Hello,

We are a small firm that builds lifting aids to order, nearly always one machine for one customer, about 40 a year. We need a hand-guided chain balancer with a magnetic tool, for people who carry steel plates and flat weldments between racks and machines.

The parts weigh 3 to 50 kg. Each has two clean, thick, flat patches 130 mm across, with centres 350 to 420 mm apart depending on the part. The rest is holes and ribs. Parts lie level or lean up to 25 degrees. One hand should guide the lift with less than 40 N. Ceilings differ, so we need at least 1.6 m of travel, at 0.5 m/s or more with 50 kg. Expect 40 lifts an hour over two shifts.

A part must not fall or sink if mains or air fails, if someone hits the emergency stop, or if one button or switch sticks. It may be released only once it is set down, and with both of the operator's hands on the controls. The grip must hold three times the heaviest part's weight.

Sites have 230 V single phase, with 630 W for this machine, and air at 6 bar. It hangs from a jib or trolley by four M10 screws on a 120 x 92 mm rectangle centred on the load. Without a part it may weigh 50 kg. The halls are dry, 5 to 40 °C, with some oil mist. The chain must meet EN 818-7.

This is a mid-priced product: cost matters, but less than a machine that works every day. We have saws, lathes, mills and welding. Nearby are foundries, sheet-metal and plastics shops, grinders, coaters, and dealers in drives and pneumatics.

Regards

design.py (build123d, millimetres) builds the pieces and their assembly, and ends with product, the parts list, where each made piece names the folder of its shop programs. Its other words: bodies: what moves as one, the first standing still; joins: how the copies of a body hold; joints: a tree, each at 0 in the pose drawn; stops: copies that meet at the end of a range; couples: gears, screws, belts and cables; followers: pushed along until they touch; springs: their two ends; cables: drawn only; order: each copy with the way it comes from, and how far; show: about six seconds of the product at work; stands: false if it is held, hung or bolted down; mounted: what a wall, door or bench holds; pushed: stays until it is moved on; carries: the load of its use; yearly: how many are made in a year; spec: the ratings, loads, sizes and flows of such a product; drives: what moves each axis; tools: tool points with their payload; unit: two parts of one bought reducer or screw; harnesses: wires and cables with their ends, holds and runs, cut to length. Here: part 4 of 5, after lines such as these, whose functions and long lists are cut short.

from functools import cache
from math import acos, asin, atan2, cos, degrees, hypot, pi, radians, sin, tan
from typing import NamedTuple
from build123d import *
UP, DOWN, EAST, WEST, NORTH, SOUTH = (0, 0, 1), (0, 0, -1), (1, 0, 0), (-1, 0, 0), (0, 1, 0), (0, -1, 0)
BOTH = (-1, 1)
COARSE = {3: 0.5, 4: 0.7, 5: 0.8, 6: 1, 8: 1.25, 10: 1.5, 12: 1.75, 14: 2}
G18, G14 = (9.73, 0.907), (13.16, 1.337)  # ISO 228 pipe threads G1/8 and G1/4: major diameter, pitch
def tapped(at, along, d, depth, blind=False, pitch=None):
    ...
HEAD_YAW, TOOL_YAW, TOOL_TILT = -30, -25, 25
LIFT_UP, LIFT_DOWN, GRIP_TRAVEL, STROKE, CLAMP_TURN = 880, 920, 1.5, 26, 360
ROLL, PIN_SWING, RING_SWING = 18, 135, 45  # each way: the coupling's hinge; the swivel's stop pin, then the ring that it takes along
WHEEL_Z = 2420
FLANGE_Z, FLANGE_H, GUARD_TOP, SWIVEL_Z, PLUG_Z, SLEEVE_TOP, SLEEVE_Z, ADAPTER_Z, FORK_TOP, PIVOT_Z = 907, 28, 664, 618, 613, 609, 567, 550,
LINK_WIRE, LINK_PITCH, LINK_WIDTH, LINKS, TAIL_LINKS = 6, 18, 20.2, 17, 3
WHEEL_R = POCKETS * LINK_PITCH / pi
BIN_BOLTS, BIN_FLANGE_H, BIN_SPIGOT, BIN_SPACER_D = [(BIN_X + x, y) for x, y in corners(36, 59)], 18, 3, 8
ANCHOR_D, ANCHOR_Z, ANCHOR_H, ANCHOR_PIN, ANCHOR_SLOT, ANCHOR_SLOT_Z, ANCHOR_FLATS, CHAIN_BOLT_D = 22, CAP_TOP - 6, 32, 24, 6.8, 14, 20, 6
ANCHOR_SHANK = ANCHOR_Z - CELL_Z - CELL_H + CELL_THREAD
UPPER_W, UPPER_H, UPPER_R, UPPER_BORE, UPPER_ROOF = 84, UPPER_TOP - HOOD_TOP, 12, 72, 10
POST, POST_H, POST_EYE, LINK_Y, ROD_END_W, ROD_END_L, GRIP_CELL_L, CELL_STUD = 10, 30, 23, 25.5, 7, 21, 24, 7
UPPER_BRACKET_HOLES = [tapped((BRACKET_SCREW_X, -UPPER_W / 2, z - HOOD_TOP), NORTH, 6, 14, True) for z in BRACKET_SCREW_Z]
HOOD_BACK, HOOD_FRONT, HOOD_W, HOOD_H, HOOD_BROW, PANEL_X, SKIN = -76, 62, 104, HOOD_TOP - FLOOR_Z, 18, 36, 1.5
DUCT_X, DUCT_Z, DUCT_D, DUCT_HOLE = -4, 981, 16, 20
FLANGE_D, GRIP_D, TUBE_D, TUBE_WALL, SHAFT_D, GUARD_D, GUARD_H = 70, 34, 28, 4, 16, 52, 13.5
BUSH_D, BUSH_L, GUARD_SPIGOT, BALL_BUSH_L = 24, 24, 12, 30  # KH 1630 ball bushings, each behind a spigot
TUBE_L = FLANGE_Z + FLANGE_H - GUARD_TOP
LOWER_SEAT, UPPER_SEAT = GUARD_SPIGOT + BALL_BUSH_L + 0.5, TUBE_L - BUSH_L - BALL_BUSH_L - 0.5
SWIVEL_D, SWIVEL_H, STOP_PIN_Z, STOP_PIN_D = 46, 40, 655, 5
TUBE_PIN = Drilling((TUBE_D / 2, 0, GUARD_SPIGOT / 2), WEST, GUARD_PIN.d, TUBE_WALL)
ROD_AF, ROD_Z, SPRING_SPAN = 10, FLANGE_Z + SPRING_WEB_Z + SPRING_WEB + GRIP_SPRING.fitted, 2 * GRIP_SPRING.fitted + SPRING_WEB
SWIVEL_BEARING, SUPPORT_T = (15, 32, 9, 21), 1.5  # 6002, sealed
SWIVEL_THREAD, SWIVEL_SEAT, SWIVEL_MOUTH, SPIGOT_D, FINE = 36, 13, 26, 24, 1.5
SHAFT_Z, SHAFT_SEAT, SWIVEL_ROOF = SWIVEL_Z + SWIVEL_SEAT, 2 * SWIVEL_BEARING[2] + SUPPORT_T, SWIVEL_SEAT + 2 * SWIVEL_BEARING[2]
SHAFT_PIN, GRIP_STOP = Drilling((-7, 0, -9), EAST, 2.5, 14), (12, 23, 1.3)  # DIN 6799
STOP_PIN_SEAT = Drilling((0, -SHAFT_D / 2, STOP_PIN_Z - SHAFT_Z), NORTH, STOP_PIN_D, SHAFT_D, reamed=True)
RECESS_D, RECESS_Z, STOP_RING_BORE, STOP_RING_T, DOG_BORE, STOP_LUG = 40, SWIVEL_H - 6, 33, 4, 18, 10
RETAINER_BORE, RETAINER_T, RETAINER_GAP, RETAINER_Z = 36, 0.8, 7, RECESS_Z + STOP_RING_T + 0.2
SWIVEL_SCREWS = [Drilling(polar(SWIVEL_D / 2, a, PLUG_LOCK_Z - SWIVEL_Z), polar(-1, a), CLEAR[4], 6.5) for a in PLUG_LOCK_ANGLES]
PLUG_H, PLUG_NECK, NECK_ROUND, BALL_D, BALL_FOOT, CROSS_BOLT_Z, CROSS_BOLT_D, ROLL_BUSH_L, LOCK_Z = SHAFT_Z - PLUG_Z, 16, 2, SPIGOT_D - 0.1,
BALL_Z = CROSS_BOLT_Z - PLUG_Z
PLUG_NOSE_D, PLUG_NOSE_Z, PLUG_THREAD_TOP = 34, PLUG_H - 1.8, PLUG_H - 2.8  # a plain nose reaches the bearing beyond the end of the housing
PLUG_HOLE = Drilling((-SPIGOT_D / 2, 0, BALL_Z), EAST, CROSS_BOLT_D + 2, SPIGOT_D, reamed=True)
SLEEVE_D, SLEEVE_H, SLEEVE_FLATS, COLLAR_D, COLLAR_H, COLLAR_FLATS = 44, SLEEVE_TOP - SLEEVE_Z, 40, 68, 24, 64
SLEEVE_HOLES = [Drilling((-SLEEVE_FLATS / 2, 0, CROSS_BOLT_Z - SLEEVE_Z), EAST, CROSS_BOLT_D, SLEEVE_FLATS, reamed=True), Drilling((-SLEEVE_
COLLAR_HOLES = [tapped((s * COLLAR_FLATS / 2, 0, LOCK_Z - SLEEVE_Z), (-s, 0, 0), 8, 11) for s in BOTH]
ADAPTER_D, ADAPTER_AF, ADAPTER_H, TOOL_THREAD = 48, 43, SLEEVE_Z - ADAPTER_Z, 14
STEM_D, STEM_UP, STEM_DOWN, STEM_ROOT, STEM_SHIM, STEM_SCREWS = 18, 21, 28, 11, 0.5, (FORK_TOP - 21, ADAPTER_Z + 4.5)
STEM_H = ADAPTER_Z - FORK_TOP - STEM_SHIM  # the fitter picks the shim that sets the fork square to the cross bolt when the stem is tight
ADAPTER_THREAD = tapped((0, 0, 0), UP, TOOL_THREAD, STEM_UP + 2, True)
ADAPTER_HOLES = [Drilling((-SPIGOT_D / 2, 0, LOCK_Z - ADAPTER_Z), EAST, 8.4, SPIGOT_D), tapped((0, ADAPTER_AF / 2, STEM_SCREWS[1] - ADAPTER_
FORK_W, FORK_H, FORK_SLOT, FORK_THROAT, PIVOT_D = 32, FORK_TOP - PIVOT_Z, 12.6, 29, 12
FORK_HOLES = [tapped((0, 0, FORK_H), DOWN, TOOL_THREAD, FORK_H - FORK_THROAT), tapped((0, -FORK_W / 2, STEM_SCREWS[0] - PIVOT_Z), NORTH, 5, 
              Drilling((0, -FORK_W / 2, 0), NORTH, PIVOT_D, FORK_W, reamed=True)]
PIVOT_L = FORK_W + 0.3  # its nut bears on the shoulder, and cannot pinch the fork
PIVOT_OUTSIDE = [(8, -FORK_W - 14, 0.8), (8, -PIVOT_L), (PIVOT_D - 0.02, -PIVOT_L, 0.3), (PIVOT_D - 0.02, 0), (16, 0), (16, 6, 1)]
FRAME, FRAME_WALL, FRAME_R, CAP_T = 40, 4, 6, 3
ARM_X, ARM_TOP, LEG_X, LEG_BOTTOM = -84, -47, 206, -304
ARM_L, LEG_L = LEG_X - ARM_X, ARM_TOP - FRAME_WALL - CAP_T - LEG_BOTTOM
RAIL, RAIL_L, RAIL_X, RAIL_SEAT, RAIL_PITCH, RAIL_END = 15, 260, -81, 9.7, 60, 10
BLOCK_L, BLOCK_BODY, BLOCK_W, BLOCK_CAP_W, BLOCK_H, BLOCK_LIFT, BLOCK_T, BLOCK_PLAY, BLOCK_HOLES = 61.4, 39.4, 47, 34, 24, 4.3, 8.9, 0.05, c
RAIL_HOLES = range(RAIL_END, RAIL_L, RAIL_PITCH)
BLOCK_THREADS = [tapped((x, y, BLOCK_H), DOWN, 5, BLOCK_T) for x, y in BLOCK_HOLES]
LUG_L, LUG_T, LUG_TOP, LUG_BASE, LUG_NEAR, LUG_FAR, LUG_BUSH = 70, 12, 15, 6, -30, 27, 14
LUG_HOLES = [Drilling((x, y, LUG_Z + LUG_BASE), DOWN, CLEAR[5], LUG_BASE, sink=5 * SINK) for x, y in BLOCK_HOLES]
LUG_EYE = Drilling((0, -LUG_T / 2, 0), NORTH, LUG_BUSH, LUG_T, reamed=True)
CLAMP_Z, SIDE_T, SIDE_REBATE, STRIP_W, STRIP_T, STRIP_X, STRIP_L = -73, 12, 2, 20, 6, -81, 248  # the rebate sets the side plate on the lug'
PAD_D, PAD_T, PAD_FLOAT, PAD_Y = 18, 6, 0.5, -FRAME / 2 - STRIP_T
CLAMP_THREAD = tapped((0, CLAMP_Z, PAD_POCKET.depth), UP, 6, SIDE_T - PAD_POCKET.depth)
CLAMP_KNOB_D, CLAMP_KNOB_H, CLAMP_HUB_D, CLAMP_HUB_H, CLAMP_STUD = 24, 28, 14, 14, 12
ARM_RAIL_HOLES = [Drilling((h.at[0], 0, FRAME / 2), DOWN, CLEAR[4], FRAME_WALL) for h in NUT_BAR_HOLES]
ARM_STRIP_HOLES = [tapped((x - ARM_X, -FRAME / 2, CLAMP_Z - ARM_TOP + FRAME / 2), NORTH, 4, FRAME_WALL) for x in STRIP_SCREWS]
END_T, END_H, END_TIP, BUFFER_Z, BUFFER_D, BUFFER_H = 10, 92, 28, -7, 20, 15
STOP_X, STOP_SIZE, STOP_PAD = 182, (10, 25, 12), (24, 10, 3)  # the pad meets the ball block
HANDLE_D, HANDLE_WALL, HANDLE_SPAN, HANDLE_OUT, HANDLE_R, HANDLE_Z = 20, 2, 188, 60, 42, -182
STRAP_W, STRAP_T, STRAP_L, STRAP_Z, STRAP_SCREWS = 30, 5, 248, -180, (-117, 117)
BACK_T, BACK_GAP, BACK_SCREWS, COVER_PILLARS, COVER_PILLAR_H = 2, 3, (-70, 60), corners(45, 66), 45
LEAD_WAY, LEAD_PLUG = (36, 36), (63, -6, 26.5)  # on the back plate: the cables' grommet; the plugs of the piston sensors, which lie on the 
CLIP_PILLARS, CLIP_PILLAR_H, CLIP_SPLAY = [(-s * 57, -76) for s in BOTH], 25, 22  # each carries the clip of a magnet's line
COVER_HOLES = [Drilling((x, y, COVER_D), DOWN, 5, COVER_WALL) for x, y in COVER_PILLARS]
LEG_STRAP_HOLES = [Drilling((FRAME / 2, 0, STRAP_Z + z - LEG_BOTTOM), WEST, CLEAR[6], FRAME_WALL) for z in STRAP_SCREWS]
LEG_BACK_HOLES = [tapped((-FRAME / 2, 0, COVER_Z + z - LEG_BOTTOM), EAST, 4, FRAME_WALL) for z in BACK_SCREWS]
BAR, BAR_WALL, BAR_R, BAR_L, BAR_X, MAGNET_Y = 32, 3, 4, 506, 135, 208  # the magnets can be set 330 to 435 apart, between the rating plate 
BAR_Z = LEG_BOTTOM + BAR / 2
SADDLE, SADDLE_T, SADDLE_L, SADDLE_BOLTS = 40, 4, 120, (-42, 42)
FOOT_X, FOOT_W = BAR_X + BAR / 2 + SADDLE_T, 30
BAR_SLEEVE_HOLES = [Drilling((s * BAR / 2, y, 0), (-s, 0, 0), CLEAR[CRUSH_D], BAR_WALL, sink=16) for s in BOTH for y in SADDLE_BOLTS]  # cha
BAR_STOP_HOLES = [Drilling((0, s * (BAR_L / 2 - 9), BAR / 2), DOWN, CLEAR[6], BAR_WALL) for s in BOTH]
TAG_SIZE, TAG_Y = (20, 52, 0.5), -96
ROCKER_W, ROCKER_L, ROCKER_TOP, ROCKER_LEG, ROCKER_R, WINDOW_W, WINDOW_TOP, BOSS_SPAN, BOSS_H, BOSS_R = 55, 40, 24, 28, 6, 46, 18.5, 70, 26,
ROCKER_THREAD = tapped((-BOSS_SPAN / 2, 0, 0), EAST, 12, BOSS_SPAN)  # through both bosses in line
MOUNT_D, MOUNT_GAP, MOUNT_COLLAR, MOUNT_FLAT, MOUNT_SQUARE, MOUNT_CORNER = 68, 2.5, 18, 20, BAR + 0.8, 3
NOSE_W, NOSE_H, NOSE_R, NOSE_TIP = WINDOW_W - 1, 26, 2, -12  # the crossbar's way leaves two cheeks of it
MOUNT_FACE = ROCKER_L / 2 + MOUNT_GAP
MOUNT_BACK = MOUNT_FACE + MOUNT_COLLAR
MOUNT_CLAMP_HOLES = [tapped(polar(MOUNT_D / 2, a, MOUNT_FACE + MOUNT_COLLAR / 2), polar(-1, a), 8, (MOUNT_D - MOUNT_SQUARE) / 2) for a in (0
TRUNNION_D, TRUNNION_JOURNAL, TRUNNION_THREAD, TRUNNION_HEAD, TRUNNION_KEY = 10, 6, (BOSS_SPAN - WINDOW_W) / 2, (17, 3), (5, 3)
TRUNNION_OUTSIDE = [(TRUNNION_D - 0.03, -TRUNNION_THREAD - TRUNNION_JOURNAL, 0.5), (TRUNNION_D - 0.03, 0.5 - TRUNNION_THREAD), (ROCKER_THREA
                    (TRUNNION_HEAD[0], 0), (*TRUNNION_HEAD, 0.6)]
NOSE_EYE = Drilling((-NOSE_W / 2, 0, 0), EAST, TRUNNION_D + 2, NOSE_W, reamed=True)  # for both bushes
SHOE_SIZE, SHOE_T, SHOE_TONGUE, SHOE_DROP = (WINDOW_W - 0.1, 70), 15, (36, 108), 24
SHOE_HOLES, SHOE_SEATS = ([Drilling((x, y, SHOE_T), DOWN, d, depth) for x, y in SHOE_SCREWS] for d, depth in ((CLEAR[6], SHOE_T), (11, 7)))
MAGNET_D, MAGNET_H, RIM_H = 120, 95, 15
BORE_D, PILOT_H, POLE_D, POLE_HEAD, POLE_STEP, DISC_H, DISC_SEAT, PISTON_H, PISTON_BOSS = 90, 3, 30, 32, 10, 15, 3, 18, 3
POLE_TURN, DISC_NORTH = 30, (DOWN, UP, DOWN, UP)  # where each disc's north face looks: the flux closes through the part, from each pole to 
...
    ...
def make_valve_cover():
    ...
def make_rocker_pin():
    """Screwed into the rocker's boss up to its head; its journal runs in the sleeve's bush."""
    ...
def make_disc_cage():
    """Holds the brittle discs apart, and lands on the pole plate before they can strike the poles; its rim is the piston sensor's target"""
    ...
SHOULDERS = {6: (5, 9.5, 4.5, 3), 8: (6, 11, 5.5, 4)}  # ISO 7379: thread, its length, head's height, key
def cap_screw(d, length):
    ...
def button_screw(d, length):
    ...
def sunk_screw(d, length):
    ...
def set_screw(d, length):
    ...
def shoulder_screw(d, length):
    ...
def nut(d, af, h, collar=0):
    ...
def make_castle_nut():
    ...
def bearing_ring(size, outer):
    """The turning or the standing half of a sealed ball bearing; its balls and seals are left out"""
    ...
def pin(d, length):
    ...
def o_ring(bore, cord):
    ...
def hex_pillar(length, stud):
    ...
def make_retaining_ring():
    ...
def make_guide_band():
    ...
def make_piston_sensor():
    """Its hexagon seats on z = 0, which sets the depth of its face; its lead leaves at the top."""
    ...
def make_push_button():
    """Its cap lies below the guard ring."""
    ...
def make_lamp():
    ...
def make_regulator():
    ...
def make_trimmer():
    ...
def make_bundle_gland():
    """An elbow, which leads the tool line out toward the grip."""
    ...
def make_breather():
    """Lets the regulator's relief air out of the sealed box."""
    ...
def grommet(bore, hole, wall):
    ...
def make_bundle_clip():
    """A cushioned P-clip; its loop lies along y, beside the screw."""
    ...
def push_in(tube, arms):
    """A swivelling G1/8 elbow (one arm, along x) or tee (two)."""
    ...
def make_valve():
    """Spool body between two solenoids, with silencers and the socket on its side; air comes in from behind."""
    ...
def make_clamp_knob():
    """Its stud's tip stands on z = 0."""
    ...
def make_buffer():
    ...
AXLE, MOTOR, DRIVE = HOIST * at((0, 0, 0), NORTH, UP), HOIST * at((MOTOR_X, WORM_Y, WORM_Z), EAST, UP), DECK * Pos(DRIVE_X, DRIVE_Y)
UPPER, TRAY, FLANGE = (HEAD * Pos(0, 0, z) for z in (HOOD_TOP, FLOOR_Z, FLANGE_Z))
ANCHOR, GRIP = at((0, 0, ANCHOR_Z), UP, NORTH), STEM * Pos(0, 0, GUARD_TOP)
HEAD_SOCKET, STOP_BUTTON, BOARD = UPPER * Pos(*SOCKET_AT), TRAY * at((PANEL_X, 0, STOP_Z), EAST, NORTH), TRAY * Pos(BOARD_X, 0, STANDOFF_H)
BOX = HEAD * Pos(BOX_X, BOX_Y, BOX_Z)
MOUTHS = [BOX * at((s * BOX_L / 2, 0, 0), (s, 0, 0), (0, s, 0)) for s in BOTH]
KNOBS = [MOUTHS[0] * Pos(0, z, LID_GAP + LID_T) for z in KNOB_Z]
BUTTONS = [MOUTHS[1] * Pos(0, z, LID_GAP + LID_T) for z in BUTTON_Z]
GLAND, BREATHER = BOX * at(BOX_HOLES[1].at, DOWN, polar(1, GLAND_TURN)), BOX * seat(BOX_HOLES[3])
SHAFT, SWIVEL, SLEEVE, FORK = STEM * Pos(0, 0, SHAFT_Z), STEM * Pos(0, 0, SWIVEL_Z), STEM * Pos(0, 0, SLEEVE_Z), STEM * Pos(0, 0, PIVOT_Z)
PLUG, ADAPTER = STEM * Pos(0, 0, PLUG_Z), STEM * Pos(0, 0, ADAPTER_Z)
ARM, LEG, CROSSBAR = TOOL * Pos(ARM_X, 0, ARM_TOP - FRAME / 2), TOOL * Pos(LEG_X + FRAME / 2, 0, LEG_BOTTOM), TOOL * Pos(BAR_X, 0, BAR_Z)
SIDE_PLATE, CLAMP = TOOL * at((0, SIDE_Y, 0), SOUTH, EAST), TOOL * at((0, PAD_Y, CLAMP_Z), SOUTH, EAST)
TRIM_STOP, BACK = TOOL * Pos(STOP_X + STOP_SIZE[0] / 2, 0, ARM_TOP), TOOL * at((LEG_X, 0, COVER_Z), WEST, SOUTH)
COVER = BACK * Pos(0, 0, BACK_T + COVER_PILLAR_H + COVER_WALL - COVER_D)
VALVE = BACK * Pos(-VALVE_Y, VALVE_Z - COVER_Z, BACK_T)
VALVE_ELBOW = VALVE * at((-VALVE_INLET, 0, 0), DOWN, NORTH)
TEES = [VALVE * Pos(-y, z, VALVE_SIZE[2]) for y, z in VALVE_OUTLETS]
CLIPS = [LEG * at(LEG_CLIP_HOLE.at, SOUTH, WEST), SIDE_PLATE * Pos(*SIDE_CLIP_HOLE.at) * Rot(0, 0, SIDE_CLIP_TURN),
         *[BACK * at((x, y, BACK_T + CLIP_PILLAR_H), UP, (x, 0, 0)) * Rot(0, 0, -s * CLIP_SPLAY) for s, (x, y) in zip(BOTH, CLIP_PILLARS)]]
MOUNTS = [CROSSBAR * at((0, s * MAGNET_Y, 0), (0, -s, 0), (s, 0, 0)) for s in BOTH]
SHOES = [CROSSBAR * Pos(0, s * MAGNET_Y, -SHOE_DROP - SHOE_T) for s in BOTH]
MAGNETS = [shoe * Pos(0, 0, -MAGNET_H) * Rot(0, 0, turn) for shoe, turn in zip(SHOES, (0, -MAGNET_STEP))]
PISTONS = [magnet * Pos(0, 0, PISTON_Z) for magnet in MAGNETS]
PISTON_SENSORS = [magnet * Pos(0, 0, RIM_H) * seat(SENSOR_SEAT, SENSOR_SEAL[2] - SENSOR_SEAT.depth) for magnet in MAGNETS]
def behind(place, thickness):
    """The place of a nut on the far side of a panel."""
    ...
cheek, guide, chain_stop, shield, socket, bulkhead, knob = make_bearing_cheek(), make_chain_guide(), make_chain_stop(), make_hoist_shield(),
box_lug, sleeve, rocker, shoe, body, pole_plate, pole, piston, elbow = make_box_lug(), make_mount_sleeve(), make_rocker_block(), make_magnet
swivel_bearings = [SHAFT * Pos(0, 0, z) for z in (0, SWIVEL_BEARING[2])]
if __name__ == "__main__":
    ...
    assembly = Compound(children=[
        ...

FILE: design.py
        GRIP * make_grip_sleeve(),  # Grip sleeve-1
        GRIP * make_grip_guard(),  # Grip guard-1
        GRIP * Pos(0, 0, TUBE_L) * make_grip_bush(),  # Grip bush-1
        *[GRIP * Pos(0, 0, z) * plain_ring(SHAFT_D + 0.04, BUSH_D + 0.03, BALL_BUSH_L) for z in (LOWER_SEAT - BALL_BUSH_L, UPPER_SEAT)],  # Ball bushing
        GRIP * seat(TUBE_PIN, -5.1) * plain_ring(1.8, TUBE_PIN.d, 5),  # Bush pin-1
        HEAD * at((0, BRACKET_Y, BRACKET_Z[0]), SOUTH, EAST) * make_bracket_plate(),  # Bracket plate-1
        *[UPPER * seat(h) * make_bracket_spacer() for h in UPPER_BRACKET_HOLES],  # Bracket spacer
        *[UPPER * seat(h, BRACKET_T - BRACKET_Y - UPPER_W / 2) * cap_screw(6, 30) for h in UPPER_BRACKET_HOLES],  # Bracket screw
        HEAD * Pos(DUCT_X, STALK_Y, STALK_Z) * make_box_stalk(),  # Box stalk-1
        HEAD * Pos(DUCT_X, STALK_Y, STALK_Z + STALK_L) * make_stalk_cap(),  # Stalk cap-1
        BOX * make_button_box(),  # Button box-1
        *[mouth * Pos(0, z, -LUG_PLATE_T) * box_lug for mouth in MOUTHS for _, z in LID_SCREWS[:2]],  # Box lug
        *[mouth * make_box_gasket() for mouth in MOUTHS],  # Box gasket
        *[mouth * Pos(x, y) * plain_ring(4.3, LIMITER_D, LID_GAP) for mouth in MOUTHS for x, y in LID_SCREWS],  # Gasket limiter
        MOUTHS[0] * Pos(0, 0, LID_GAP) * make_box_lid(),  # Box lid-1
        MOUTHS[1] * Pos(0, 0, LID_GAP) * make_button_panel(),  # Button panel-1
        *[mouth * Pos(x, y, LID_GAP + LID_T) * button_screw(4, 12) for mouth in MOUTHS for x, y in LID_SCREWS],  # Lid screw
        BUTTONS[0] * make_lamp(),  # Lamp-1
        *[place * make_push_button() for place in BUTTONS[1:]],  # Push button
        KNOBS[0] * make_regulator(),  # Regulator-1
        KNOBS[1] * make_trimmer(),  # Weight trimmer-1
        *[place * knob for place in KNOBS],  # Knob
        *[place * nut(22, 25, 4) for place in (*KNOBS, *[behind(button, LID_T) for button in BUTTONS], behind(STOP_BUTTON, SKIN))],  # Ring nut
        GLAND * make_bundle_gland(),  # Bundle gland-1
        BREATHER * make_breather(),  # Breather-1
        *[behind(place, BOX_WALL) * nut(20, 24, 5) for place in (GLAND, BREATHER)],  # Gland nut
        BOX * seat(BOX_HOLES[2]) * grommet(6.4, BOX_HOLES[2].d, BOX_WALL),  # Grommet-1
        SWIVEL * make_swivel_housing(),  # Swivel housing-1
        SWIVEL * Pos(0, 0, RECESS_Z) * make_stop_ring(),  # Stop ring-1
        SWIVEL * Pos(0, 0, RETAINER_Z) * make_retaining_ring(),  # Retaining ring-1
        SHAFT * at(STOP_PIN_SEAT.at, NORTH) * pin(STOP_PIN_D, 24),  # Stop pin-1

        SHAFT * Pos(0, 0, SHAFT_SEAT - SUPPORT_T) * plain_ring(SWIVEL_BEARING[0] + 0.05, SWIVEL_BEARING[3], SUPPORT_T),  # Support washer-1
        *[place * bearing_ring(SWIVEL_BEARING, False) for place in swivel_bearings],  # Swivel bearing inner
        *[place * bearing_ring(SWIVEL_BEARING, True) for place in swivel_bearings],  # Swivel bearing outer
        behind(SHAFT, 0) * make_castle_nut(),  # Castle nut-1
        SHAFT * at((-11, 0, SHAFT_PIN.at[2]), EAST) * pin(SHAFT_PIN.d, 22),  # Shaft pin-1
        PLUG * make_swivel_plug(),  # Swivel plug-1
        PLUG * at((-ROLL_BUSH_L / 2, 0, BALL_Z), EAST) * plain_ring(CROSS_BOLT_D + 0.03, PLUG_HOLE.d + 0.03, ROLL_BUSH_L),  # Roll bush-1
        *[SWIVEL * seat(h) * cap_screw(4, 10) for h in SWIVEL_SCREWS],  # Plug lock screw
        SLEEVE * make_coupling_sleeve(),  # Coupling sleeve-1
        SLEEVE * seat(SLEEVE_HOLES[0]) * shoulder_screw(CROSS_BOLT_D, SLEEVE_FLATS),  # Cross bolt-1
        behind(SLEEVE * seat(SLEEVE_HOLES[0]), SLEEVE_FLATS) * nut(6, 10, 5.2, 1.8),  # Cross nut-1
        SLEEVE * make_lock_collar(),  # Lock collar-1
        *[SLEEVE * seat(h, 15) * set_screw(8, 45) for h in COLLAR_HOLES],  # Lock screw
        *[SLEEVE * seat(h) * nut(8, 13, 6.8, 2.4) for h in COLLAR_HOLES],  # Lock nut
        ADAPTER * make_tool_adapter(),  # Tool adapter-1
        STEM * Pos(0, 0, FORK_TOP) * make_tool_stem(),  # Tool stem-1
        ADAPTER * Pos(0, 0, -STEM_SHIM) * plain_ring(TOOL_THREAD + 0.1, 20, STEM_SHIM),  # Stem shim-1
        *[place * seat(h, 10 - h.depth) * set_screw(5, 10) for place, h in ((FORK, FORK_HOLES[1]), (ADAPTER, ADAPTER_HOLES[1]))],  # Stem screw
        FORK * make_hanger_fork(),  # Hanger fork-1
        FORK * seat(FORK_HOLES[2]) * make_pivot_pin(),  # Pivot pin-1
        behind(FORK * seat(FORK_HOLES[2]), PIVOT_L) * plain_ring(8.4, 16, WASHER_T),  # Pivot washer-1
        behind(FORK * seat(FORK_HOLES[2]), PIVOT_L + WASHER_T) * nut(8, 13, 6.8, 2.4),  # Pivot nut-1
        TOOL * make_carriage_lug(),  # Carriage lug-1
        TOOL * at(LUG_EYE.at, NORTH) * plain_ring(PIVOT_D + 0.03, LUG_BUSH + 0.03, LUG_T),  # Pivot bush-1
        SIDE_PLATE * make_side_plate(),  # Side plate-1
        CLAMP * pin(PAD_D, PAD_T),  # Brake pad-1
        CLAMP * Pos(0, 0, PAD_T) * make_clamp_knob(),  # Clamp knob-1
        TOOL * Pos(0, 0, ARM_TOP) * make_guide_block(),  # Guide block-1
        *[TOOL * seat(h) * sunk_screw(5, 12) for h in LUG_HOLES],  # Block screw
        TOOL * Pos(RAIL_X, 0, ARM_TOP) * make_guide_rail(),  # Guide rail-1
        *[ARM * seat(h, RAIL_SEAT) * cap_screw(4, 20) for h in ARM_RAIL_HOLES],  # Rail screw
        ARM * make_arm(),  # Arm-1
        ARM * Pos(0, 0, FRAME / 2 - FRAME_WALL) * make_nut_bar(),  # Nut bar-1
        ARM * at((0, 0, -FRAME / 2), WEST, SOUTH) * make_end_plate(),  # End plate-1
        TOOL * at((ARM_X, 0, BUFFER_Z), EAST) * make_buffer(),  # Buffer-1
        TRIM_STOP * make_stop_block(),  # Stop block-1
        TRIM_STOP * at((-STOP_SIZE[0] / 2, 0, STOP_SIZE[2] / 2), WEST, NORTH) * make_stop_pad(),  # Stop pad-1
        TOOL * at((STRIP_X, -FRAME / 2, CLAMP_Z), SOUTH, EAST) * make_brake_strip(),  # Brake strip-1
        *[ARM * seat(h, STRIP_T) * sunk_screw(4, 10) for h in ARM_STRIP_HOLES],  # Strip screw
        LEG * make_leg(),  # Leg-1
        *[LEG * Pos(0, 0, z) * make_leg_cap() for z in (-CAP_T, LEG_L)],  # Leg cap
        TOOL * at((LEG_X + FRAME, 0, STRAP_Z), EAST, NORTH) * make_handle_strap(),  # Handle strap-1
        TOOL * Pos(LEG_X + FRAME + STRAP_T, 0, HANDLE_Z) * make_handle(),  # Handle-1
        *[LEG * seat(h, STRAP_T) * cap_screw(6, 16) for h in LEG_STRAP_HOLES],  # Handle screw
        *[place * make_bundle_clip() for place in CLIPS],  # Bundle clip
        *[place * Pos(0, 0, 1.5) * button_screw(4, 8) for place in CLIPS],  # Clip screw
        BACK * make_back_plate(),  # Back plate-1
        BACK * at((*LEAD_WAY, 0), DOWN) * grommet(DUCT_D, DUCT_HOLE, BACK_T),  # Back grommet-1
        *[LEG * seat(h, BACK_T) * button_screw(4, 8) for h in LEG_BACK_HOLES],  # Back screw
        VALVE * make_valve(),  # Valve-1
        *[VALVE * seat(h, BACK_T) * button_screw(4, 8) for h in VALVE_THREADS[:2]],  # Valve screw
        VALVE_ELBOW * push_in(8, 1),  # Valve elbow-1
        *[place * push_in(6, 2) for place in TEES],  # Tee
        *[BACK * Pos(x, y, BACK_T) * hex_pillar(COVER_PILLAR_H, 0) for x, y in COVER_PILLARS],  # Cover pillar
        *[BACK * Pos(x, y, BACK_T) * hex_pillar(CLIP_PILLAR_H, 0) for x, y in CLIP_PILLARS],  # Clip pillar
        *[BACK * at((x, y, 0), DOWN) * button_screw(4, 8) for x, y in COVER_PILLARS + CLIP_PILLARS],  # Pillar screw
        COVER * make_valve_cover(),  # Valve cover-1
        *[COVER * seat(h) * button_screw(4, 8) for h in COVER_HOLES],  # Cover screw
        TOOL * at((FOOT_X, 0, BAR_Z), EAST, NORTH) * make_foot_tube(),  # Foot tube-1
        TOOL * at((FOOT_X, 0, BAR_Z + BAR / 2 + SADDLE_T), NORTH, DOWN) * make_saddle(),  # Saddle-1
        CROSSBAR * make_crossbar(),  # Crossbar-1
        *[CROSSBAR * at((0, s * BAR_L / 2, 0), (0, s, 0), EAST) * make_bar_cap() for s in BOTH],  # Bar cap
        *[CROSSBAR * at(h.at, h.along) * make_crush_sleeve() for h in BAR_SLEEVE_HOLES[:2]],  # Crush sleeve
        CROSSBAR * Pos(0, TAG_Y, BAR / 2) * make_rating_plate(),  # Rating plate-1
        *[CROSSBAR * seat(h) * cap_screw(8, 50) for h in BAR_SLEEVE_HOLES[:2]],  # Bar bolt
        *[behind(CROSSBAR * seat(h), BAR + SADDLE_T) * nut(8, 13, 6.8, 2.4) for h in BAR_SLEEVE_HOLES[:2]],  # Bar nut
        *[CROSSBAR * seat(h) * cap_screw(6, 10) for h in BAR_STOP_HOLES],  # Bar stop screw
        *[behind(tube * seat(h), h.depth) * nut(6, 11, 5) for tube, holes in ((LEG, LEG_STRAP_HOLES), (CROSSBAR, BAR_STOP_HOLES)) for h in holes],  # Weld nut
        *[mount * sleeve for mount in MOUNTS],  # Mount sleeve
        *[mount * seat(h, 16 - (MOUNT_D - BAR) / 2) * set_screw(8, 16) for mount in MOUNTS for h in MOUNT_CLAMP_HOLES],  # Clamp screw
        *[mount * rocker for mount in MOUNTS],  # Rocker block
        *[mount * at((s * NOSE_W / 2, 0, 0), (-s, 0, 0)) * plain_ring(TRUNNION_D + 0.03, NOSE_EYE.d + 0.03, TRUNNION_JOURNAL) for mount in MOUNTS for s in BOTH],  # Rocker bush
        *[mount * at((s * BOSS_SPAN / 2, 0, 0), (s, 0, 0)) * make_rocker_pin() for mount in MOUNTS for s in BOTH],  # Rocker pin
        *[place * shoe for place in SHOES],  # Magnet shoe
        *[place * seat(h, -h.depth) * cap_screw(6, 16) for place in SHOES for h in SHOE_SEATS],  # Shoe screw
        *[magnet * Pos(0, 0, RIM_H) * body for magnet in MAGNETS],  # Magnet body
        *[place * make_piston_sensor() for place in PISTON_SENSORS],  # Piston sensor
        *[behind(place, 0) * plain_ring(*SENSOR_SEAL) for place in PISTON_SENSORS],  # Sensor seal
        *[magnet * pole_plate for magnet in MAGNETS],  # Pole plate
        *[magnet * Pos(x, y) * pole for magnet in MAGNETS for x, y in POLES],  # Pole
        *[magnet * Pos(0, 0, RIM_H - FACE_GROOVE[2] / 2) * o_ring(*FACE_SEAL) for magnet in MAGNETS],  # Plate seal
        *[magnet * seat(h, -FACE_SCREW_SEAT) * cap_screw(5, 16) for magnet in MAGNETS for h in BODY_FACE_HOLES],  # Plate screw
        *[magnet * seat(GUIDE_PIN_SEAT, -GUIDE_PIN_SEAT.depth) * pin(6, 40) for magnet in MAGNETS],  # Guide pin
        *[place * piston for place in PISTONS],  # Piston
        *[place * Pos(0, 0, -CAGE_H) * make_disc_cage() for place in PISTONS],  # Disc cage
        *[place * seat(CAGE_THREAD, CAGE_H - 0.5) * sunk_screw(6, 20) for place in PISTONS],  # Cage screw
        *[place * at((x, y, DISC_SEAT - DISC_H / 2), north) * Pos(0, 0, -DISC_H / 2) * pin(POLE_D, DISC_H) for place in PISTONS for (x, y), north in zip(POLES, DISC_NORTH)],  # Magnet disc
        *[place * Pos(0, 0, sum(SEAL_GROOVE[1:]) / 2) * o_ring(*PISTON_SEAL) for place in PISTONS],  # Piston seal
        *[place * make_guide_band() for place in PISTONS],  # Guide band
    ])


# ==== Product

ORANGE, GREY, GREEN, TEAL = "#e2400c paint", "#c9cbd0 paint", "#3f9a35 paint", "#1f5560 paint"
STEEL, ALLOY, ALU, ALU_SHEET, FREE_CUTTING = "mild steel S235", "alloy steel 42CrMo4", "aluminium 6061-T6", "aluminium 5052-H32", "free-cutting steel 11SMnPb30"
MADE = {
    "Hoist deck": (ALU, "aluminium"), "Bearing cheek": (ALU, "aluminium"), "Chain guide": ("acetal (POM)", "black plastic"), "Chain wheel": (ALLOY, "blackened steel"),
    "Wheel shaft": (ALLOY, "blackened steel"), "Hoist case": (ALU_SHEET, GREEN), "Hoist shield": (ALU_SHEET, GREY), "Chain bin": ("HDPE", "black plastic"), "Guide spacer": (FREE_CUTTING, "blackened steel"),
    "Chain stripper": ("stainless steel 304", "stainless steel"), "Entry plate": (ALLOY, "blackened steel"), "Fairlead": ("acetal (POM)", "black plastic"), "Chain pipe": (STEEL, "zinc steel"),
    "Chain stop": (STEEL, "zinc steel"), "Chain buffer": ("rubber NR", "black rubber"), "Neck ring": ("rubber NBR", "black rubber"),
    "Chain anchor": (ALLOY, "zinc steel"), "Top cap": (ALU, "aluminium"), "Upper housing": (ALU, "#aaa8a2 paint"), "Hood": ("steel DC01", GREY), "Tray": (STEEL, GREY),
    "Head board": ("FR4", "green plastic"), "Sensor post": (ALU, "aluminium"), "Load shaft": ("hardened shaft steel", "steel"), "Air block": (ALU, "aluminium"),
    "Air bracket": ("stainless steel 304", "stainless steel"), "Board drawer": (STEEL, GREY), "Grip cell rod": (ALU, "aluminium"), "Grip spring": ("spring steel", "steel"),
    "Grip flange": (ALU, "aluminium"), "Grip tube": (ALU, "aluminium"), "Grip sleeve": ("rubber NBR", "black rubber"), "Grip guard": ("acetal (POM)", "black plastic"), "Grip bush": ("acetal (POM)", "black plastic"),
    "Box gasket": ("rubber EPDM", "black rubber"), "Box lid": (ALU_SHEET, "black paint"), "Button panel": (ALU_SHEET, "aluminium"), "Bracket spacer": (ALU, "aluminium"),
    "Swivel housing": ("steel C45", "zinc steel"), "Swivel plug": ("steel C45", "zinc steel"), "Coupling sleeve": ("steel C45", "zinc steel"), "Lock collar": ("steel C45", "blackened steel"),
    "Tool adapter": ("steel C45", "zinc steel"), "Tool stem": (ALLOY, "blackened steel"), "Pivot pin": (ALLOY, "zinc steel"), "Brake strip": ("steel C45", "blackened steel"),
    "Stop ring": ("stainless steel 304", "stainless steel"), "Stop pad": ("rubber NR", "black rubber"),
    "Back plate": (ALU_SHEET, "aluminium"), "Valve cover": ("ABS", "#0b35a8 plastic"), "Rating plate": (ALU_SHEET, "aluminium"),
    "Magnet body": (ALU, TEAL), "Pole plate": ("stainless steel 303", "stainless steel"), "Pole": (FREE_CUTTING, "nickel"), "Piston": (FREE_CUTTING, "nickel"),
    "Disc cage": (ALU, "aluminium"), "Rocker pin": ("steel C45", ORANGE),
    **dict.fromkeys(["Bracket plate", "Box stalk", "Stalk cap", "Button box", "Box lug", "Hanger fork", "Carriage lug", "Side plate", "Arm", "Nut bar", "End plate", "Stop block", "Leg", "Leg cap",
                     "Handle", "Handle strap", "Foot tube", "Saddle", "Crossbar", "Crush sleeve", "Bar cap", "Mount sleeve", "Rocker block", "Magnet shoe"], (STEEL, ORANGE)),
}
STANDARD = {
    "Cheek screw": "ISO10642 M8x30", "Tie bolt": "ISO4762 M8x80", "Motor screw": "ISO4762 M6x20", "Drive screw": "ISO10642 M5x20", "Earth screw": "ISO4762 M4x10",
    "Earth stud": "STUD M4x10", "Earth nut": "ISO4032 M4", "Chain nut": "ISO7040 M5", "Grip stop": "DIN6799 12", "Entry screw": "ISO10642 M6x20", "Chain stop screw": "ISO10642 M5x30",
    "Fairlead screw": "ISO10642 M5x30", "Fairlead nut": "ISO7040 M5", "Limit screw": "ISO4762 M5x14", "Brake screw": "ISO4762 M4x40",
    "Case screw": "ISO7380 M5x10", "Shield screw": "ISO7380 M5x10", "Clinch nut": "CLINCH M5", "Bin screw": "ISO7380 M5x25", "Bin washer": "ISO7089 M5",
    "Wheel bearing inner": "BEARING 6004", "Wheel bearing outer": "BEARING 6004", "Swivel bearing inner": "BEARING 6002", "Swivel bearing outer": "BEARING 6002",
    "Cap screw": "ISO4762 M5x20", "Tray screw": "ISO7380 M4x8", "Board standoff": "STANDOFF M3x8", "Board screw": "ISO7380 M3x6",
    "Upper post screw": "ISO10642 M4x20", "Rod end screw": "ISO4762 M4x16", "Air block screw": "ISO7380 M4x12", "Roller stud": "STUD M4x20", "Key roller": "BEARING 624", "Roller nut": "ISO10511 M4",
    "Flange screw": "ISO4762 M4x16", "Key pin": "ISO2338 6x30", "Bracket screw": "ISO4762 M6x30", "Lid screw": "ISO7380 M4x12", "Plug lock screw": "ISO4762 M4x10", "Cross nut": "ISO7040 M6",
    "Stop pin": "ISO2338 5x24", "Stem screw": "ISO4026 M5x10",
    "Lock screw": "ISO4026 M8x45", "Lock nut": "ISO7040 M8", "Pivot washer": "ISO7089 M8", "Pivot nut": "ISO7040 M8", "Block screw": "ISO10642 M5x12", "Rail screw": "ISO4762 M4x20",
    "Strip screw": "ISO10642 M4x10", "Handle screw": "ISO4762 M6x16", "Clip screw": "ISO7380 M4x8", "Back screw": "ISO7380 M4x8", "Valve screw": "ISO7380 M4x8", "Pillar screw": "ISO7380 M4x8",
    "Cover screw": "ISO7380 M4x8", "Bar bolt": "ISO4762 M8x50", "Bar nut": "ISO7040 M8", "Bar stop screw": "ISO4762 M6x10", "Clamp screw": "ISO4026 M8x16", "Shoe screw": "ISO4762 M6x16",
    "Plate screw": "ISO4762 M5x16", "Guide pin": "ISO2338 6x40", "Stripper pin": "ISO2338 5x32", "Cage screw": "ISO10642 M6x20", "Plate seal": "ORING 95x2", "Piston seal": "ORING 85x3",
}  # cap screws and shoulder screws are of class 12.9
REDUCER = "worm gearbox size 40, 15:1, hollow shaft 18, lip seals, double-ended worm with a brake flange, and a slip clutch in its motor coupling set to 3 Nm"
SERVO = "servomotor 230 V 750 W, 2.4 Nm at 3000 rpm, with encoder"
LOAD_BRAKE = "spring-applied brake 3 Nm, 24 V 12 W, keyed bore 11"
CAM_SWITCH = "geared cam limit switch for 15 turns, 2 NC, 24 V 0.3 A, with a multi-turn absolute encoder on its hollow shaft 10"
BALL_RAIL = f"profile ball rail HGR15 x {RAIL_L} with a flanged block HGW15CC, 11 kN, 120 Nm in roll"
CHAIN, LINK_GRAMS = "case-hardened hoist chain EN 818-7 DAT 6 x 18, working load 900 kg, 151 links", 14.4


def male(d, pitch, z0, z1):
    return {"male": True, "d": d, "pitch": pitch, "from": [0, 0, z0], "to": [0, 0, z1]}


def female(*holes):
    return [{"male": False, "d": h.d, "pitch": h.pitch, "from": h.at, "to": tuple(Vector(h.at) + Vector(h.along) * h.depth)} for h in holes]


def bought(name, material, finish, grams, threads=()):
    return {"bought": name, "material": material, "finish": finish, "grams": grams, "threads": list(threads)}


def shouldered(d, length, finish, grams):
    thread, tail, *_ = SHOULDERS[d]
    return bought(f"shoulder screw ISO 7379 {d} x {length:g}, thread M{thread}, class 12.9", "steel", finish, grams, [male(thread, COARSE[thread], -length, -length - tail)])


def each(name, last, first=1):
    return [f"{name}-{k}" for k in range(first, last + 1)]


def one(*names):
    return [f"{name}-1" for name in names]


def share(name, count, side):
    """The copies of a piece that belong to magnet 1 or 2."""
    return each(name, count * side, count * (side - 1) + 1)


def spot(place, *point):
    return [round(v, 3) for v in (place * Pos(*point)).position]


def way(place, direction):
    return [round(v, 6) for v in (place * Pos(*direction)).position - place.position]


def put(copies, place=Location(), direction=UP, travel=40, **more):
    return {"put": [copies] if isinstance(copies, str) else copies, "from": way(place, direction), "travel": travel, **more}


def group(name, *steps):
    return {"group": name, "steps": list(steps)}


pieces = {name: {"folder": name.lower().replace(" ", "_"), "material": material, "finish": finish} for name, (material, finish) in MADE.items()}
pieces["Swivel housing"]["threads"] = female(tapped((0, 0, 0), UP, SWIVEL_THREAD, SWIVEL_SEAT, pitch=FINE))
pieces["Swivel plug"]["threads"] = [male(SWIVEL_THREAD, FINE, PLUG_THREAD_TOP, PLUG_H - SWIVEL_SEAT)]
pieces["Lock collar"]["threads"] = female(*COLLAR_HOLES)
pieces["Chain anchor"]["threads"] = [male(12, COARSE[12], 0, -ANCHOR_SHANK)]
pieces["Tool adapter"]["threads"] = female(ADAPTER_THREAD)
pieces["Side plate"]["threads"] = female(CLAMP_THREAD)
pieces["Rocker block"]["threads"] = female(ROCKER_THREAD)
pieces["Rocker pin"]["threads"] = [male(ROCKER_THREAD.d, ROCKER_THREAD.pitch, 0, TRUNNION_OUTSIDE[1][1])]
pieces["Pivot pin"]["threads"] = [male(8, COARSE[8], -PIVOT_L, PIVOT_OUTSIDE[0][1])]
pieces["Hanger fork"]["threads"] = female(FORK_HOLES[0])
pieces["Tool stem"]["threads"] = [male(TOOL_THREAD, 2, 0, -STEM_DOWN), male(TOOL_THREAD, 2, STEM_H, STEM_H + STEM_UP)]
pieces |= {name: {"bought": standard, **({"finish": "zinc steel"} if standard.startswith("ISO") else {})} for name, standard in STANDARD.items()}
for name in ("Plug lock screw", "Cross nut", "Stem screw", "Block screw", "Rail screw", "Clamp screw", "Shoe screw"):
    pieces[name]["finish"] = "blackened steel"
pieces |= {
    "Wheel key": bought("parallel key DIN 6885 A 6x6x22", "steel", "steel", 6), "Hub key": bought("parallel key DIN 6885 A 6x6x40", "steel", "steel", 11),
    "Shim ring": bought("shim ring 22x26x2", "steel", "steel", 2), "Earth lock washer": bought("serrated lock washer DIN 6798 A4.3", "spring steel", "zinc steel", 0.2),
    "Cover lock washer": bought("serrated lock washer DIN 6798 A5.3", "spring steel", "zinc steel", 0.3), "Bin spacer": bought(f"spacer sleeve 5.3x{BIN_SPACER_D}x{BIN_FLANGE_H}", "aluminium", "aluminium", 1.4),
    "Limit switch": bought(CAM_SWITCH, "aluminium", "dark grey paint", 260), "Limit switch hub": bought(CAM_SWITCH, "steel", "steel", 45),
    "Brake body": bought(LOAD_BRAKE, "steel", "zinc steel", 700), "Brake disc": bought(LOAD_BRAKE, "steel", "blackened steel", 60),
    "Chain bolt": shouldered(CHAIN_BOLT_D, ANCHOR_FLATS, "steel", 8), "Spring screw": shouldered(6, SPRING_SPAN, "steel", 10), "Cross bolt": shouldered(CROSS_BOLT_D, SLEEVE_FLATS, "blackened steel", 23),
    "Reducer case": bought(REDUCER, "aluminium", "#5a7a9a paint", 1600, female(*REDUCER_THREADS)), "Reducer hub": bought(REDUCER, "bronze", "brass", 550), "Reducer worm": bought(REDUCER, "steel", "steel", 450),
    "Motor stator": bought(SERVO, "aluminium", "black paint", 1800), "Motor rotor": bought(SERVO, "steel", "steel", 800),
    "Servo drive": bought("programmable servo drive 230 V 1 kW, with fuse, braking resistor, safe torque off, brake output, CAN and 24 V 1 A supply", "aluminium", "dark grey paint", 1100, female(*DRIVE_THREADS)),
    "Mains inlet": bought("panel plug M12 power, S-coded, 230 V 12 A", "brass", "nickel", 25, [male(16, FINE, 0, -SOCKET_TAIL)]),
    "Signal socket": bought("panel socket M12, 8 poles, 30 V 2 A", "brass", "nickel", 22, [male(16, FINE, 0, -SOCKET_TAIL), male(12, 1, 3, SOCKET_H)]),
    "Cable plug": bought("moulded plug M12, 8 poles", "plastic", "black plastic", 15, female(tapped((0, 0, 4), UP, 12, SOCKET_H - 4, pitch=1))),
    "Bulkhead union": bought("push-in bulkhead union for 10 mm hose", "brass", "nickel", 35, [male(16, FINE, 0, -BULKHEAD[0])]),
    "Panel nut": bought("lock nut M16x1.5", "brass", "nickel", 4, female(tapped((0, 0, 0), UP, 16, 4, pitch=FINE))),
    "Gland nut": bought("lock nut M20x1.5", "PA6", "black plastic", 2, female(tapped((0, 0, 0), UP, 20, 5, pitch=FINE))),
    "Ring nut": bought("panel nut M22x1", "PA6", "black plastic", 2, female(tapped((0, 0, 0), UP, 22, 4, pitch=1))),
    "Load chain": bought(f"{CHAIN}: its load end", "steel", "zinc steel", round(LINK_GRAMS * LINKS)), "Chain tail": bought(f"{CHAIN}: its slack end", "steel", "zinc steel", round(LINK_GRAMS * TAIL_LINKS)),
    "Weighing cell": bought("in-line load cell 200 kg, 350 ohm bridge, M12", "stainless steel", "stainless steel", 220, female(*CELL_THREADS)),
    "Grip cell": bought("in-line load cell 100 N, 350 ohm bridge, M4 studs", "stainless steel", "stainless steel", 25, [male(4, 0.7, 0, -CELL_STUD), male(4, 0.7, GRIP_CELL_L, GRIP_CELL_L + CELL_STUD)]),
    "Rod end": bought("rod end 4, female M4", "stainless steel", "stainless steel", 9, female(ROD_END_THREAD)), "Roller spacer": bought("spacer sleeve 4.2x6.5x8", "brass", "nickel", 1.3),
    "Ball bushing": bought("linear ball bushing KH 1630, 16x24x30, without seals", "steel", "steel", 28), "Reflector": bought("press-in prism reflector 6", "plastic", "dark grey plastic", 0.05),
    "Hand sensor": bought("retro-reflective photocell M8, polarised, 24 V 15 mA, NPN", "stainless steel", "stainless steel", 12, [male(8, 1, 0, HAND_SENSOR_L)]),
    "Head pillar": bought("hexagon spacer M4 x 60, male and female", "steel", "zinc steel", 19, [male(4, 0.7, 60, 68), *female(tapped((0, 0, 0), UP, 4, 10))]),
    **{name: bought(f"hexagon spacer M4 x {h}, female", "steel", "zinc steel", grams, female(tapped((0, 0, 0), UP, 4, 10), tapped((0, 0, h), DOWN, 4, 10)))
       for name, h, grams in (("Cover pillar", COVER_PILLAR_H, 13), ("Clip pillar", CLIP_PILLAR_H, 7))},
    "Stop button": bought("emergency stop switch 22 mm, 40 mm mushroom, one-piece short body (18 mm) with solder tags, 3 NC, 24 V 2 A", "plastic", "#c01818 plastic", 35, [male(22, 1, 0, -10)]),
    "Push button": bought("guarded push-button switch 22 mm, one-piece short body with solder tags, 2 NO, 24 V 1 A", "plastic", "#0c7a58 plastic", 18, [male(22, 1, 0, -12)]),
    "Lamp": bought("LED pilot lamp 22 mm, short body with solder tags, 24 V 20 mA", "plastic", "#c01818 plastic", 15, [male(22, 1, 0, -12)]),

    "Regulator": bought("miniature air regulator 1 to 8 bar, push-in 6 in and 8 out", "aluminium", "black paint", 80, [male(22, 1, -LID_T, 7)]),
    "Weight trimmer": bought("panel potentiometer 10 k, 22 mm", "plastic", "black plastic", 25, [male(22, 1, -LID_T, 7)]),
    "Knob": bought("skirted collet-clamp knob 28 for a 6 mm shaft", "plastic", "black plastic", 18),
    "Bundle gland": bought("elbow cable gland M20x1.5, 45 degrees, 10 to 14", "PA6", "black plastic", 16, [male(20, FINE, 0, -10)]),
    "Breather": bought("breather plug M20x1.5", "PA6", "black plastic", 5, [male(20, FINE, 0, -9)]),
    **{name: bought("grommet 16 in 20", "rubber", "black rubber", 1) for name in ("Duct grommet", "Back grommet")}, "Gasket limiter": bought("spacer ring 4.3x7x2.5", "brass", "nickel", 0.5),
    "Grommet": bought("grommet 6 in 11", "rubber", "black rubber", 1), "Bundle clip": bought("cushioned P-clip 13 to 14", "steel", "black plastic", 6),
    "Hose nipple": bought("push-in fitting G1/4 for 10 mm hose", "brass", "nickel", 22, [male(*G14, 0, -8)]),
    "Check valve": bought("check valve G1/8, 10 bar", "brass", "nickel", 16, [male(*G18, 0, -6), *female(CHECK_THREAD)]),
    "Elbow": bought("push-in swivel elbow G1/8 for 6 mm hose", "brass", "black plastic", 9, [male(*G18, 0, -5.5)]),
    "Valve elbow": bought("push-in swivel elbow G1/8 for 8 mm hose", "brass", "nickel", 16, [male(*G18, 0, -5.5)]),
    "Tee": bought("push-in swivel tee G1/8 for 6 mm hose", "brass", "black plastic", 12, [male(*G18, 0, -5.5)]),
    "Valve": bought("bistable 5/2 solenoid valve G1/8, 24 V 2 W, M12 plug to ISO 20401, with silencers", "aluminium", "aluminium", 260, female(*VALVE_THREADS)),
    "Piston sensor": bought("inductive proximity sensor M8x1, flush, 2 mm on all metals, immune to magnetic fields, tight to 10 bar, 24 V 10 mA, NPN normally open, 0.5 m lead, shortened to suit, with an M8 plug", "stainless steel", "stainless steel", 14,
                            [male(SENSOR_PORT.d, SENSOR_PORT.pitch, 0, -PISTON_SENSOR_L)]),
    "Sensor seal": bought("bonded sealing washer 8.7x13x1, steel and NBR", "steel", "zinc steel", 0.5),
    "Magnet disc": bought("neodymium disc magnet 30x15, N42, magnetised through its thickness, north face marked", "steel", "nickel", 80),
    "Support washer": bought("hardened support washer DIN 988 SS 15x21x1.5", "spring steel", "steel", 2),
    "Castle nut": bought("castle nut DIN 937 M14x1.5", "steel", "zinc steel", 15, female(tapped((0, 0, 0), UP, 14, 11, pitch=FINE))),
    "Bush pin": bought("spring pin ISO 8752 3x5", "spring steel", "blackened steel", 0.2),
    "Shaft pin": bought("spring pin ISO 8752 2.5x22", "spring steel", "blackened steel", 1), "Stem shim": bought("shim ring DIN 988 14x20x0.5", "steel", "blackened steel", 0.6),
    "Pivot bush": bought("wrapped bronze bush 12x14x12", "bronze", "brass", 4), "Rocker bush": bought("wrapped bronze bush 10x12x6", "bronze", "brass", 1.8),
    "Roll bush": bought("wrapped bronze bush 8x10x20", "bronze", "brass", 5),
    "Weld nut": bought("weld nut DIN 929 M6", STEEL, "steel", 3, female(tapped((0, 0, 0), UP, 6, 5))),
    "Guide rail": bought(BALL_RAIL, "steel", "steel", 375), "Guide block": bought(BALL_RAIL, "steel", "blackened steel", 170, female(*BLOCK_THREADS)),
    "Clamp knob": bought(f"fluted knob screw {CLAMP_KNOB_D} with a long hub, M6 x {CLAMP_STUD}", "steel", "black plastic", 14, [male(CLAMP_THREAD.d, CLAMP_THREAD.pitch, 0, CLAMP_STUD)]),  # only its stud is steel
    "Brake pad": bought(f"round disc brake pad {PAD_D} x {PAD_T}, steel back, organic lining, friction 0.45", "brake lining", "#4a4038 plastic", 8),
    "Buffer": bought("polyurethane buffer 20x15 with an M6 stud", "steel", "#8a4a12 plastic", 10, [male(6, 1, 0, -END_T)]),  # only its stud and base are steel
    "Coiled cord": bought("coiled cord 8x0.25, twisted pairs, PUR, 30 V 2 A, 6 m of cable", "TPU", "black rubber", 345),
    "Coiled hose": bought("coiled air hose 10x6.5, PU, 10 bar, 5.5 m of hose", "TPU", "#10239a plastic", 300),
    "Retaining ring": {**bought("flat-wire snap ring for a 40 bore, 0.8 thick", "spring steel", "blackened steel", 2), "flexible": True},
    "Guide band": {**bought(f"split guide band {BORE_D}x{BAND_BORE}x{BAND_W}, PTFE", "PTFE", "#6b4a2b plastic", 10), "flexible": True},
}

bodies = {
    "hoist": ["Hoist deck-1"],
    "wheel": one("Chain wheel", "Wheel shaft", "Wheel key", "Hub key", "Shim ring", "Reducer hub", "Limit switch hub") + each("Wheel bearing inner", 2),
    "rotor": one("Motor rotor", "Reducer worm", "Brake disc"),
    "head": one("Upper housing", "Load chain", "Chain buffer", "Chain anchor", "Chain bolt", "Chain nut", "Top cap", "Neck ring", "Weighing cell", "Load shaft", "Hood", "Tray", "Head board", "Stop button", "Cable plug",
                "Sensor post", "Upper post screw", "Rod end", "Rod end screw", "Grip cell", "Grip cell rod", "Spring screw", "Air bracket", "Air block", "Board drawer", "Duct grommet", "Grip stop",
                "Hose nipple", "Check valve", "Bracket plate", "Box stalk", "Stalk cap", "Button box", "Box lid", "Button panel",
                "Lamp", "Regulator", "Weight trimmer", "Bundle gland", "Breather", "Grommet", "Castle nut", "Shaft pin", "Stop pin", "Support washer")
    + ["Signal socket-2", "Panel nut-5", "Elbow-5"] + each("Lid screw", 8) + each("Gasket limiter", 8) + each("Ring nut", 6) + each("Chain stop", 4, 3) + each("Chain stop screw", 4, 3)
    + [copy for name in ("Cap screw", "Head pillar", "Tray screw", "Board standoff", "Board screw", "Air block screw", "Box lug") for copy in each(name, 4)]
    + [copy for name in ("Bracket spacer", "Bracket screw", "Box gasket", "Push button", "Knob", "Gland nut", "Swivel bearing inner", "Roller stud", "Roller spacer", "Key roller", "Roller nut") for copy in each(name, 2)],
    "grip": one("Grip flange", "Grip tube", "Grip sleeve", "Grip guard", "Grip bush", "Hand sensor", "Reflector", "Key pin", "Bush pin") + each("Flange screw", 2) + each("Ball bushing", 2),
    "swivel": one("Swivel housing", "Retaining ring", "Swivel plug", "Roll bush") + each("Swivel bearing outer", 2) + each("Plug lock screw", 2),
    "stop ring": ["Stop ring-1"],
    "hanger": one("Coupling sleeve", "Cross bolt", "Cross nut", "Lock collar", "Tool adapter", "Tool stem", "Stem shim", "Hanger fork", "Pivot pin", "Pivot washer", "Pivot nut")
    + [copy for name in ("Lock screw", "Lock nut", "Stem screw") for copy in each(name, 2)],
    "carriage": one("Carriage lug", "Pivot bush", "Side plate", "Brake pad", "Guide block") + ["Bundle clip-2", "Clip screw-2"] + each("Block screw", 4),
    "clamp": ["Clamp knob-1"],
    "frame": one("Arm", "Nut bar", "Guide rail", "End plate", "Buffer", "Stop block", "Stop pad", "Brake strip", "Leg", "Handle strap", "Handle", "Bundle clip", "Clip screw", "Back plate", "Back grommet", "Valve", "Valve elbow", "Valve cover",
                 "Foot tube", "Saddle", "Crossbar", "Rating plate") + each("Clamp screw", 6) + each("Rail screw", len(RAIL_HOLES)) + each("Pillar screw", 6) + each("Bundle clip", 4, 3) + each("Clip screw", 4, 3)
    + [copy for name in ("Cover pillar", "Cover screw", "Rocker bush", "Weld nut") for copy in each(name, 4)]
    + [copy for name in ("Strip screw", "Leg cap", "Handle screw", "Back screw", "Valve screw", "Tee", "Clip pillar", "Bar cap", "Crush sleeve", "Bar bolt", "Bar nut", "Bar stop screw", "Mount sleeve") for copy in each(name, 2)],
}

# Frame, box, carriage and rockers are MIG welded; caps are dressed flush.
WELDS = [("Arm-1", "Leg-1"), ("Nut bar-1", "Arm-1"), ("End plate-1", "Arm-1"), ("Stop block-1", "Arm-1"), ("Foot tube-1", "Leg-1"), ("Saddle-1", "Foot tube-1"), ("Handle-1", "Handle strap-1"), ("Side plate-1", "Carriage lug-1"),
         ("Box stalk-1", "Button box-1"), ("Stalk cap-1", "Box stalk-1"), ("Bracket plate-1", "Box stalk-1"), *[(lug, "Button box-1") for lug in each("Box lug", 4)],
         *[(cap, "Leg-1") for cap in each("Leg cap", 2)], *[(copy, "Crossbar-1") for copy in each("Bar cap", 2) + each("Crush sleeve", 2)], *zip(each("Rocker block", 2), each("Magnet shoe", 2)),
         *[(copy, tube) for k, tube in enumerate(one("Leg", "Crossbar"), 1) for copy in share("Weld nut", 2, k)]]
PRESSED = [*[(copy, "Grip tube-1") for copy in one("Bush pin") + each("Ball bushing", 2)], ("Earth stud-1", "Hoist case-1"), ("Chain pipe-1", "Fairlead-1"),
           ("Grip bush-1", "Grip tube-1"), ("Grip guard-1", "Grip tube-1"), ("Pivot bush-1", "Carriage lug-1"), ("Roll bush-1", "Swivel plug-1"), ("Key pin-1", "Grip flange-1"),
           ("Reflector-1", "Grip guard-1"), ("Shaft pin-1", "Load shaft-1"), ("Stop pin-1", "Load shaft-1"), *[(copy, "Tray-1") for copy in each("Roller stud", 2)],
           *[(copy, "Hoist case-1") for copy in each("Clinch nut", 8)], *[(copy, "Board drawer-1") for copy in each("Board standoff", 4)], *[(copy, "Wheel shaft-1") for copy in each("Wheel bearing inner", 2)]]
# Screws with no lock nut or lock washer go in with thread-locking compound, and pipe threads with sealant. Poles, discs and guide pins are set in epoxy, which also seals the poles.
# The hand sensor is screwed in, and its glue is thread-locking compound. Retaining compound takes up the grip flange's play on its tube. A collet inside each knob clamps it.
joins = [*[[*pair, "weld"] for pair in WELDS], *[[*pair, "press"] for pair in PRESSED], ["Knob-1", "Regulator-1", "clamp"], ["Knob-2", "Weight trimmer-1", "clamp"],
         ["Grip sleeve-1", "Grip tube-1", "glue"], ["Grip flange-1", "Grip tube-1", "glue"], ["Hand sensor-1", "Grip flange-1", "glue"], ["Rating plate-1", "Crossbar-1", "glue"], ["Grommet-1", "Button box-1", "snap"], ["Load chain-1", "Chain bolt-1", "linked"],
         ["Stop pad-1", "Stop block-1", "glue"], ["Duct grommet-1", "Hood-1", "snap"], ["Back grommet-1", "Back plate-1", "snap"], ["Retaining ring-1", "Swivel housing-1", "snap"],
         ["Chain stop-1", "Chain bin-1", "rests"], *[["Chain buffer-1", copy, "rests"] for copy in each("Chain stop", 4, 3)],
         *[[copy, chain, "clamp"] for k, chain in enumerate(one("Chain tail", "Load chain"), 1) for copy in share("Chain stop", 2, k)]]

TILT_LIMIT = degrees(acos(LUG_TOP / hypot(FORK_THROAT, FORK_W / 2)) - atan2(FORK_W / 2, FORK_THROAT))
TRIM_RANGE = [BLOCK_L / 2 - STOP_X + STOP_PAD[2], -LUG_L / 2 - ARM_X - BUFFER_H]
ROCK_RANGE = [degrees(atan2(MOUNT_FLAT, MOUNT_BACK) - asin(SHOE_DROP / hypot(MOUNT_FLAT, MOUNT_BACK))),  # the shoe meets the collar's flat
              degrees(asin(MOUNT_FACE / hypot(ROCKER_TOP, ROCKER_L / 2)) - atan2(ROCKER_L / 2, ROCKER_TOP))]  # the rocker's top meets the collar's face
# The clutch lies between motor and worm, and slips against a snagged tool. The brake is keyed to the worm and the limit switch to the wheel's shaft, so no slip can lower a braked load or shift a limit.
# The drive takes the lift's range from the limit switch's encoder, and drops the brake when that and the motor's encoder disagree. A cam opens 5 mm past each end of the range.
# A stop from 0.6 m/s takes 21 mm; the chain's buffer lands on the fairlead 40 mm past the upper cam, and the slack end's stop meets the entry plate 300 mm past the lower one.
# The head also swings and twists a little on its chain
joints = [
    {"name": "wheel", "type": "hinge", "on": "hoist", "moves": "wheel", "at": spot(HOIST, 0, 0, 0), "axis": SOUTH, "range": [degrees(-LIFT_UP / WHEEL_R), degrees(LIFT_DOWN / WHEEL_R)]},
    {"name": "rotor", "type": "hinge", "on": "hoist", "moves": "rotor", "at": spot(MOTOR, 0, 0, 0), "axis": EAST},
    {"name": "lift", "type": "cord", "on": "hoist", "moves": "head", "at": [0, 0, WHEEL_Z], "axis": DOWN, "range": [-LIFT_UP, LIFT_DOWN]},
    {"name": "grip", "type": "slide", "on": "head", "moves": "grip", "at": [0, 0, FLANGE_Z], "axis": UP, "range": [-GRIP_TRAVEL, GRIP_TRAVEL]},
    {"name": "swivel", "type": "hinge", "on": "head", "moves": "swivel", "at": [0, 0, SHAFT_Z + SWIVEL_BEARING[2]], "axis": UP, "range": [s * (PIN_SWING + RING_SWING) for s in BOTH], "holds_by": "hand"},
    {"name": "stop ring", "type": "hinge", "on": "swivel", "moves": "stop ring", "at": [0, 0, STOP_PIN_Z], "axis": UP, "range": [-RING_SWING, RING_SWING]},
    {"name": "roll", "type": "hinge", "on": "swivel", "moves": "hanger", "at": [0, 0, CROSS_BOLT_Z], "axis": way(STEM, EAST), "range": [-ROLL, ROLL], "holds_by": "load"},
    {"name": "tilt", "type": "hinge", "on": "hanger", "moves": "carriage", "at": [0, 0, PIVOT_Z], "axis": way(TOOL, NORTH), "range": [s * TILT_LIMIT - TOOL_TILT for s in BOTH], "holds_by": "load"},
    {"name": "clamp", "type": "screw", "on": "carriage", "moves": "clamp", "at": spot(SIDE_PLATE, *CLAMP_THREAD.at), "axis": way(CLAMP, UP), "pitch": CLAMP_THREAD.pitch, "range": [0, CLAMP_TURN]},
    {"name": "trim", "type": "slide", "on": "carriage", "moves": "frame", "at": spot(TOOL, 0, 0, ARM_TOP + RAIL / 2), "axis": way(TOOL, EAST), "range": TRIM_RANGE,
     "after": {"clamp": CLAMP_TURN}, "holds_by": one("Brake pad", "Brake strip")},
]
stops = [{"joint": "grip", "at": -GRIP_TRAVEL, "between": one("Grip guard", "Swivel housing")}, {"joint": "grip", "at": GRIP_TRAVEL, "between": one("Grip bush", "Grip stop")},
         *[{"joint": "tilt", "at": s * TILT_LIMIT - TOOL_TILT, "between": one("Carriage lug", "Hanger fork")} for s in BOTH],
         *[{"joint": "stop ring", "at": s * RING_SWING, "between": one("Stop ring", "Swivel housing")} for s in BOTH],
         *[{"joint": "roll", "at": s * ROLL, "between": one("Coupling sleeve", "Swivel plug")} for s in BOTH],
         {"joint": "clamp", "at": 0, "between": one("Clamp knob", "Brake pad")},
         {"joint": "trim", "at": TRIM_RANGE[0], "between": one("Stop pad", "Guide block")}, {"joint": "trim", "at": TRIM_RANGE[1], "between": one("Buffer", "Carriage lug")}]
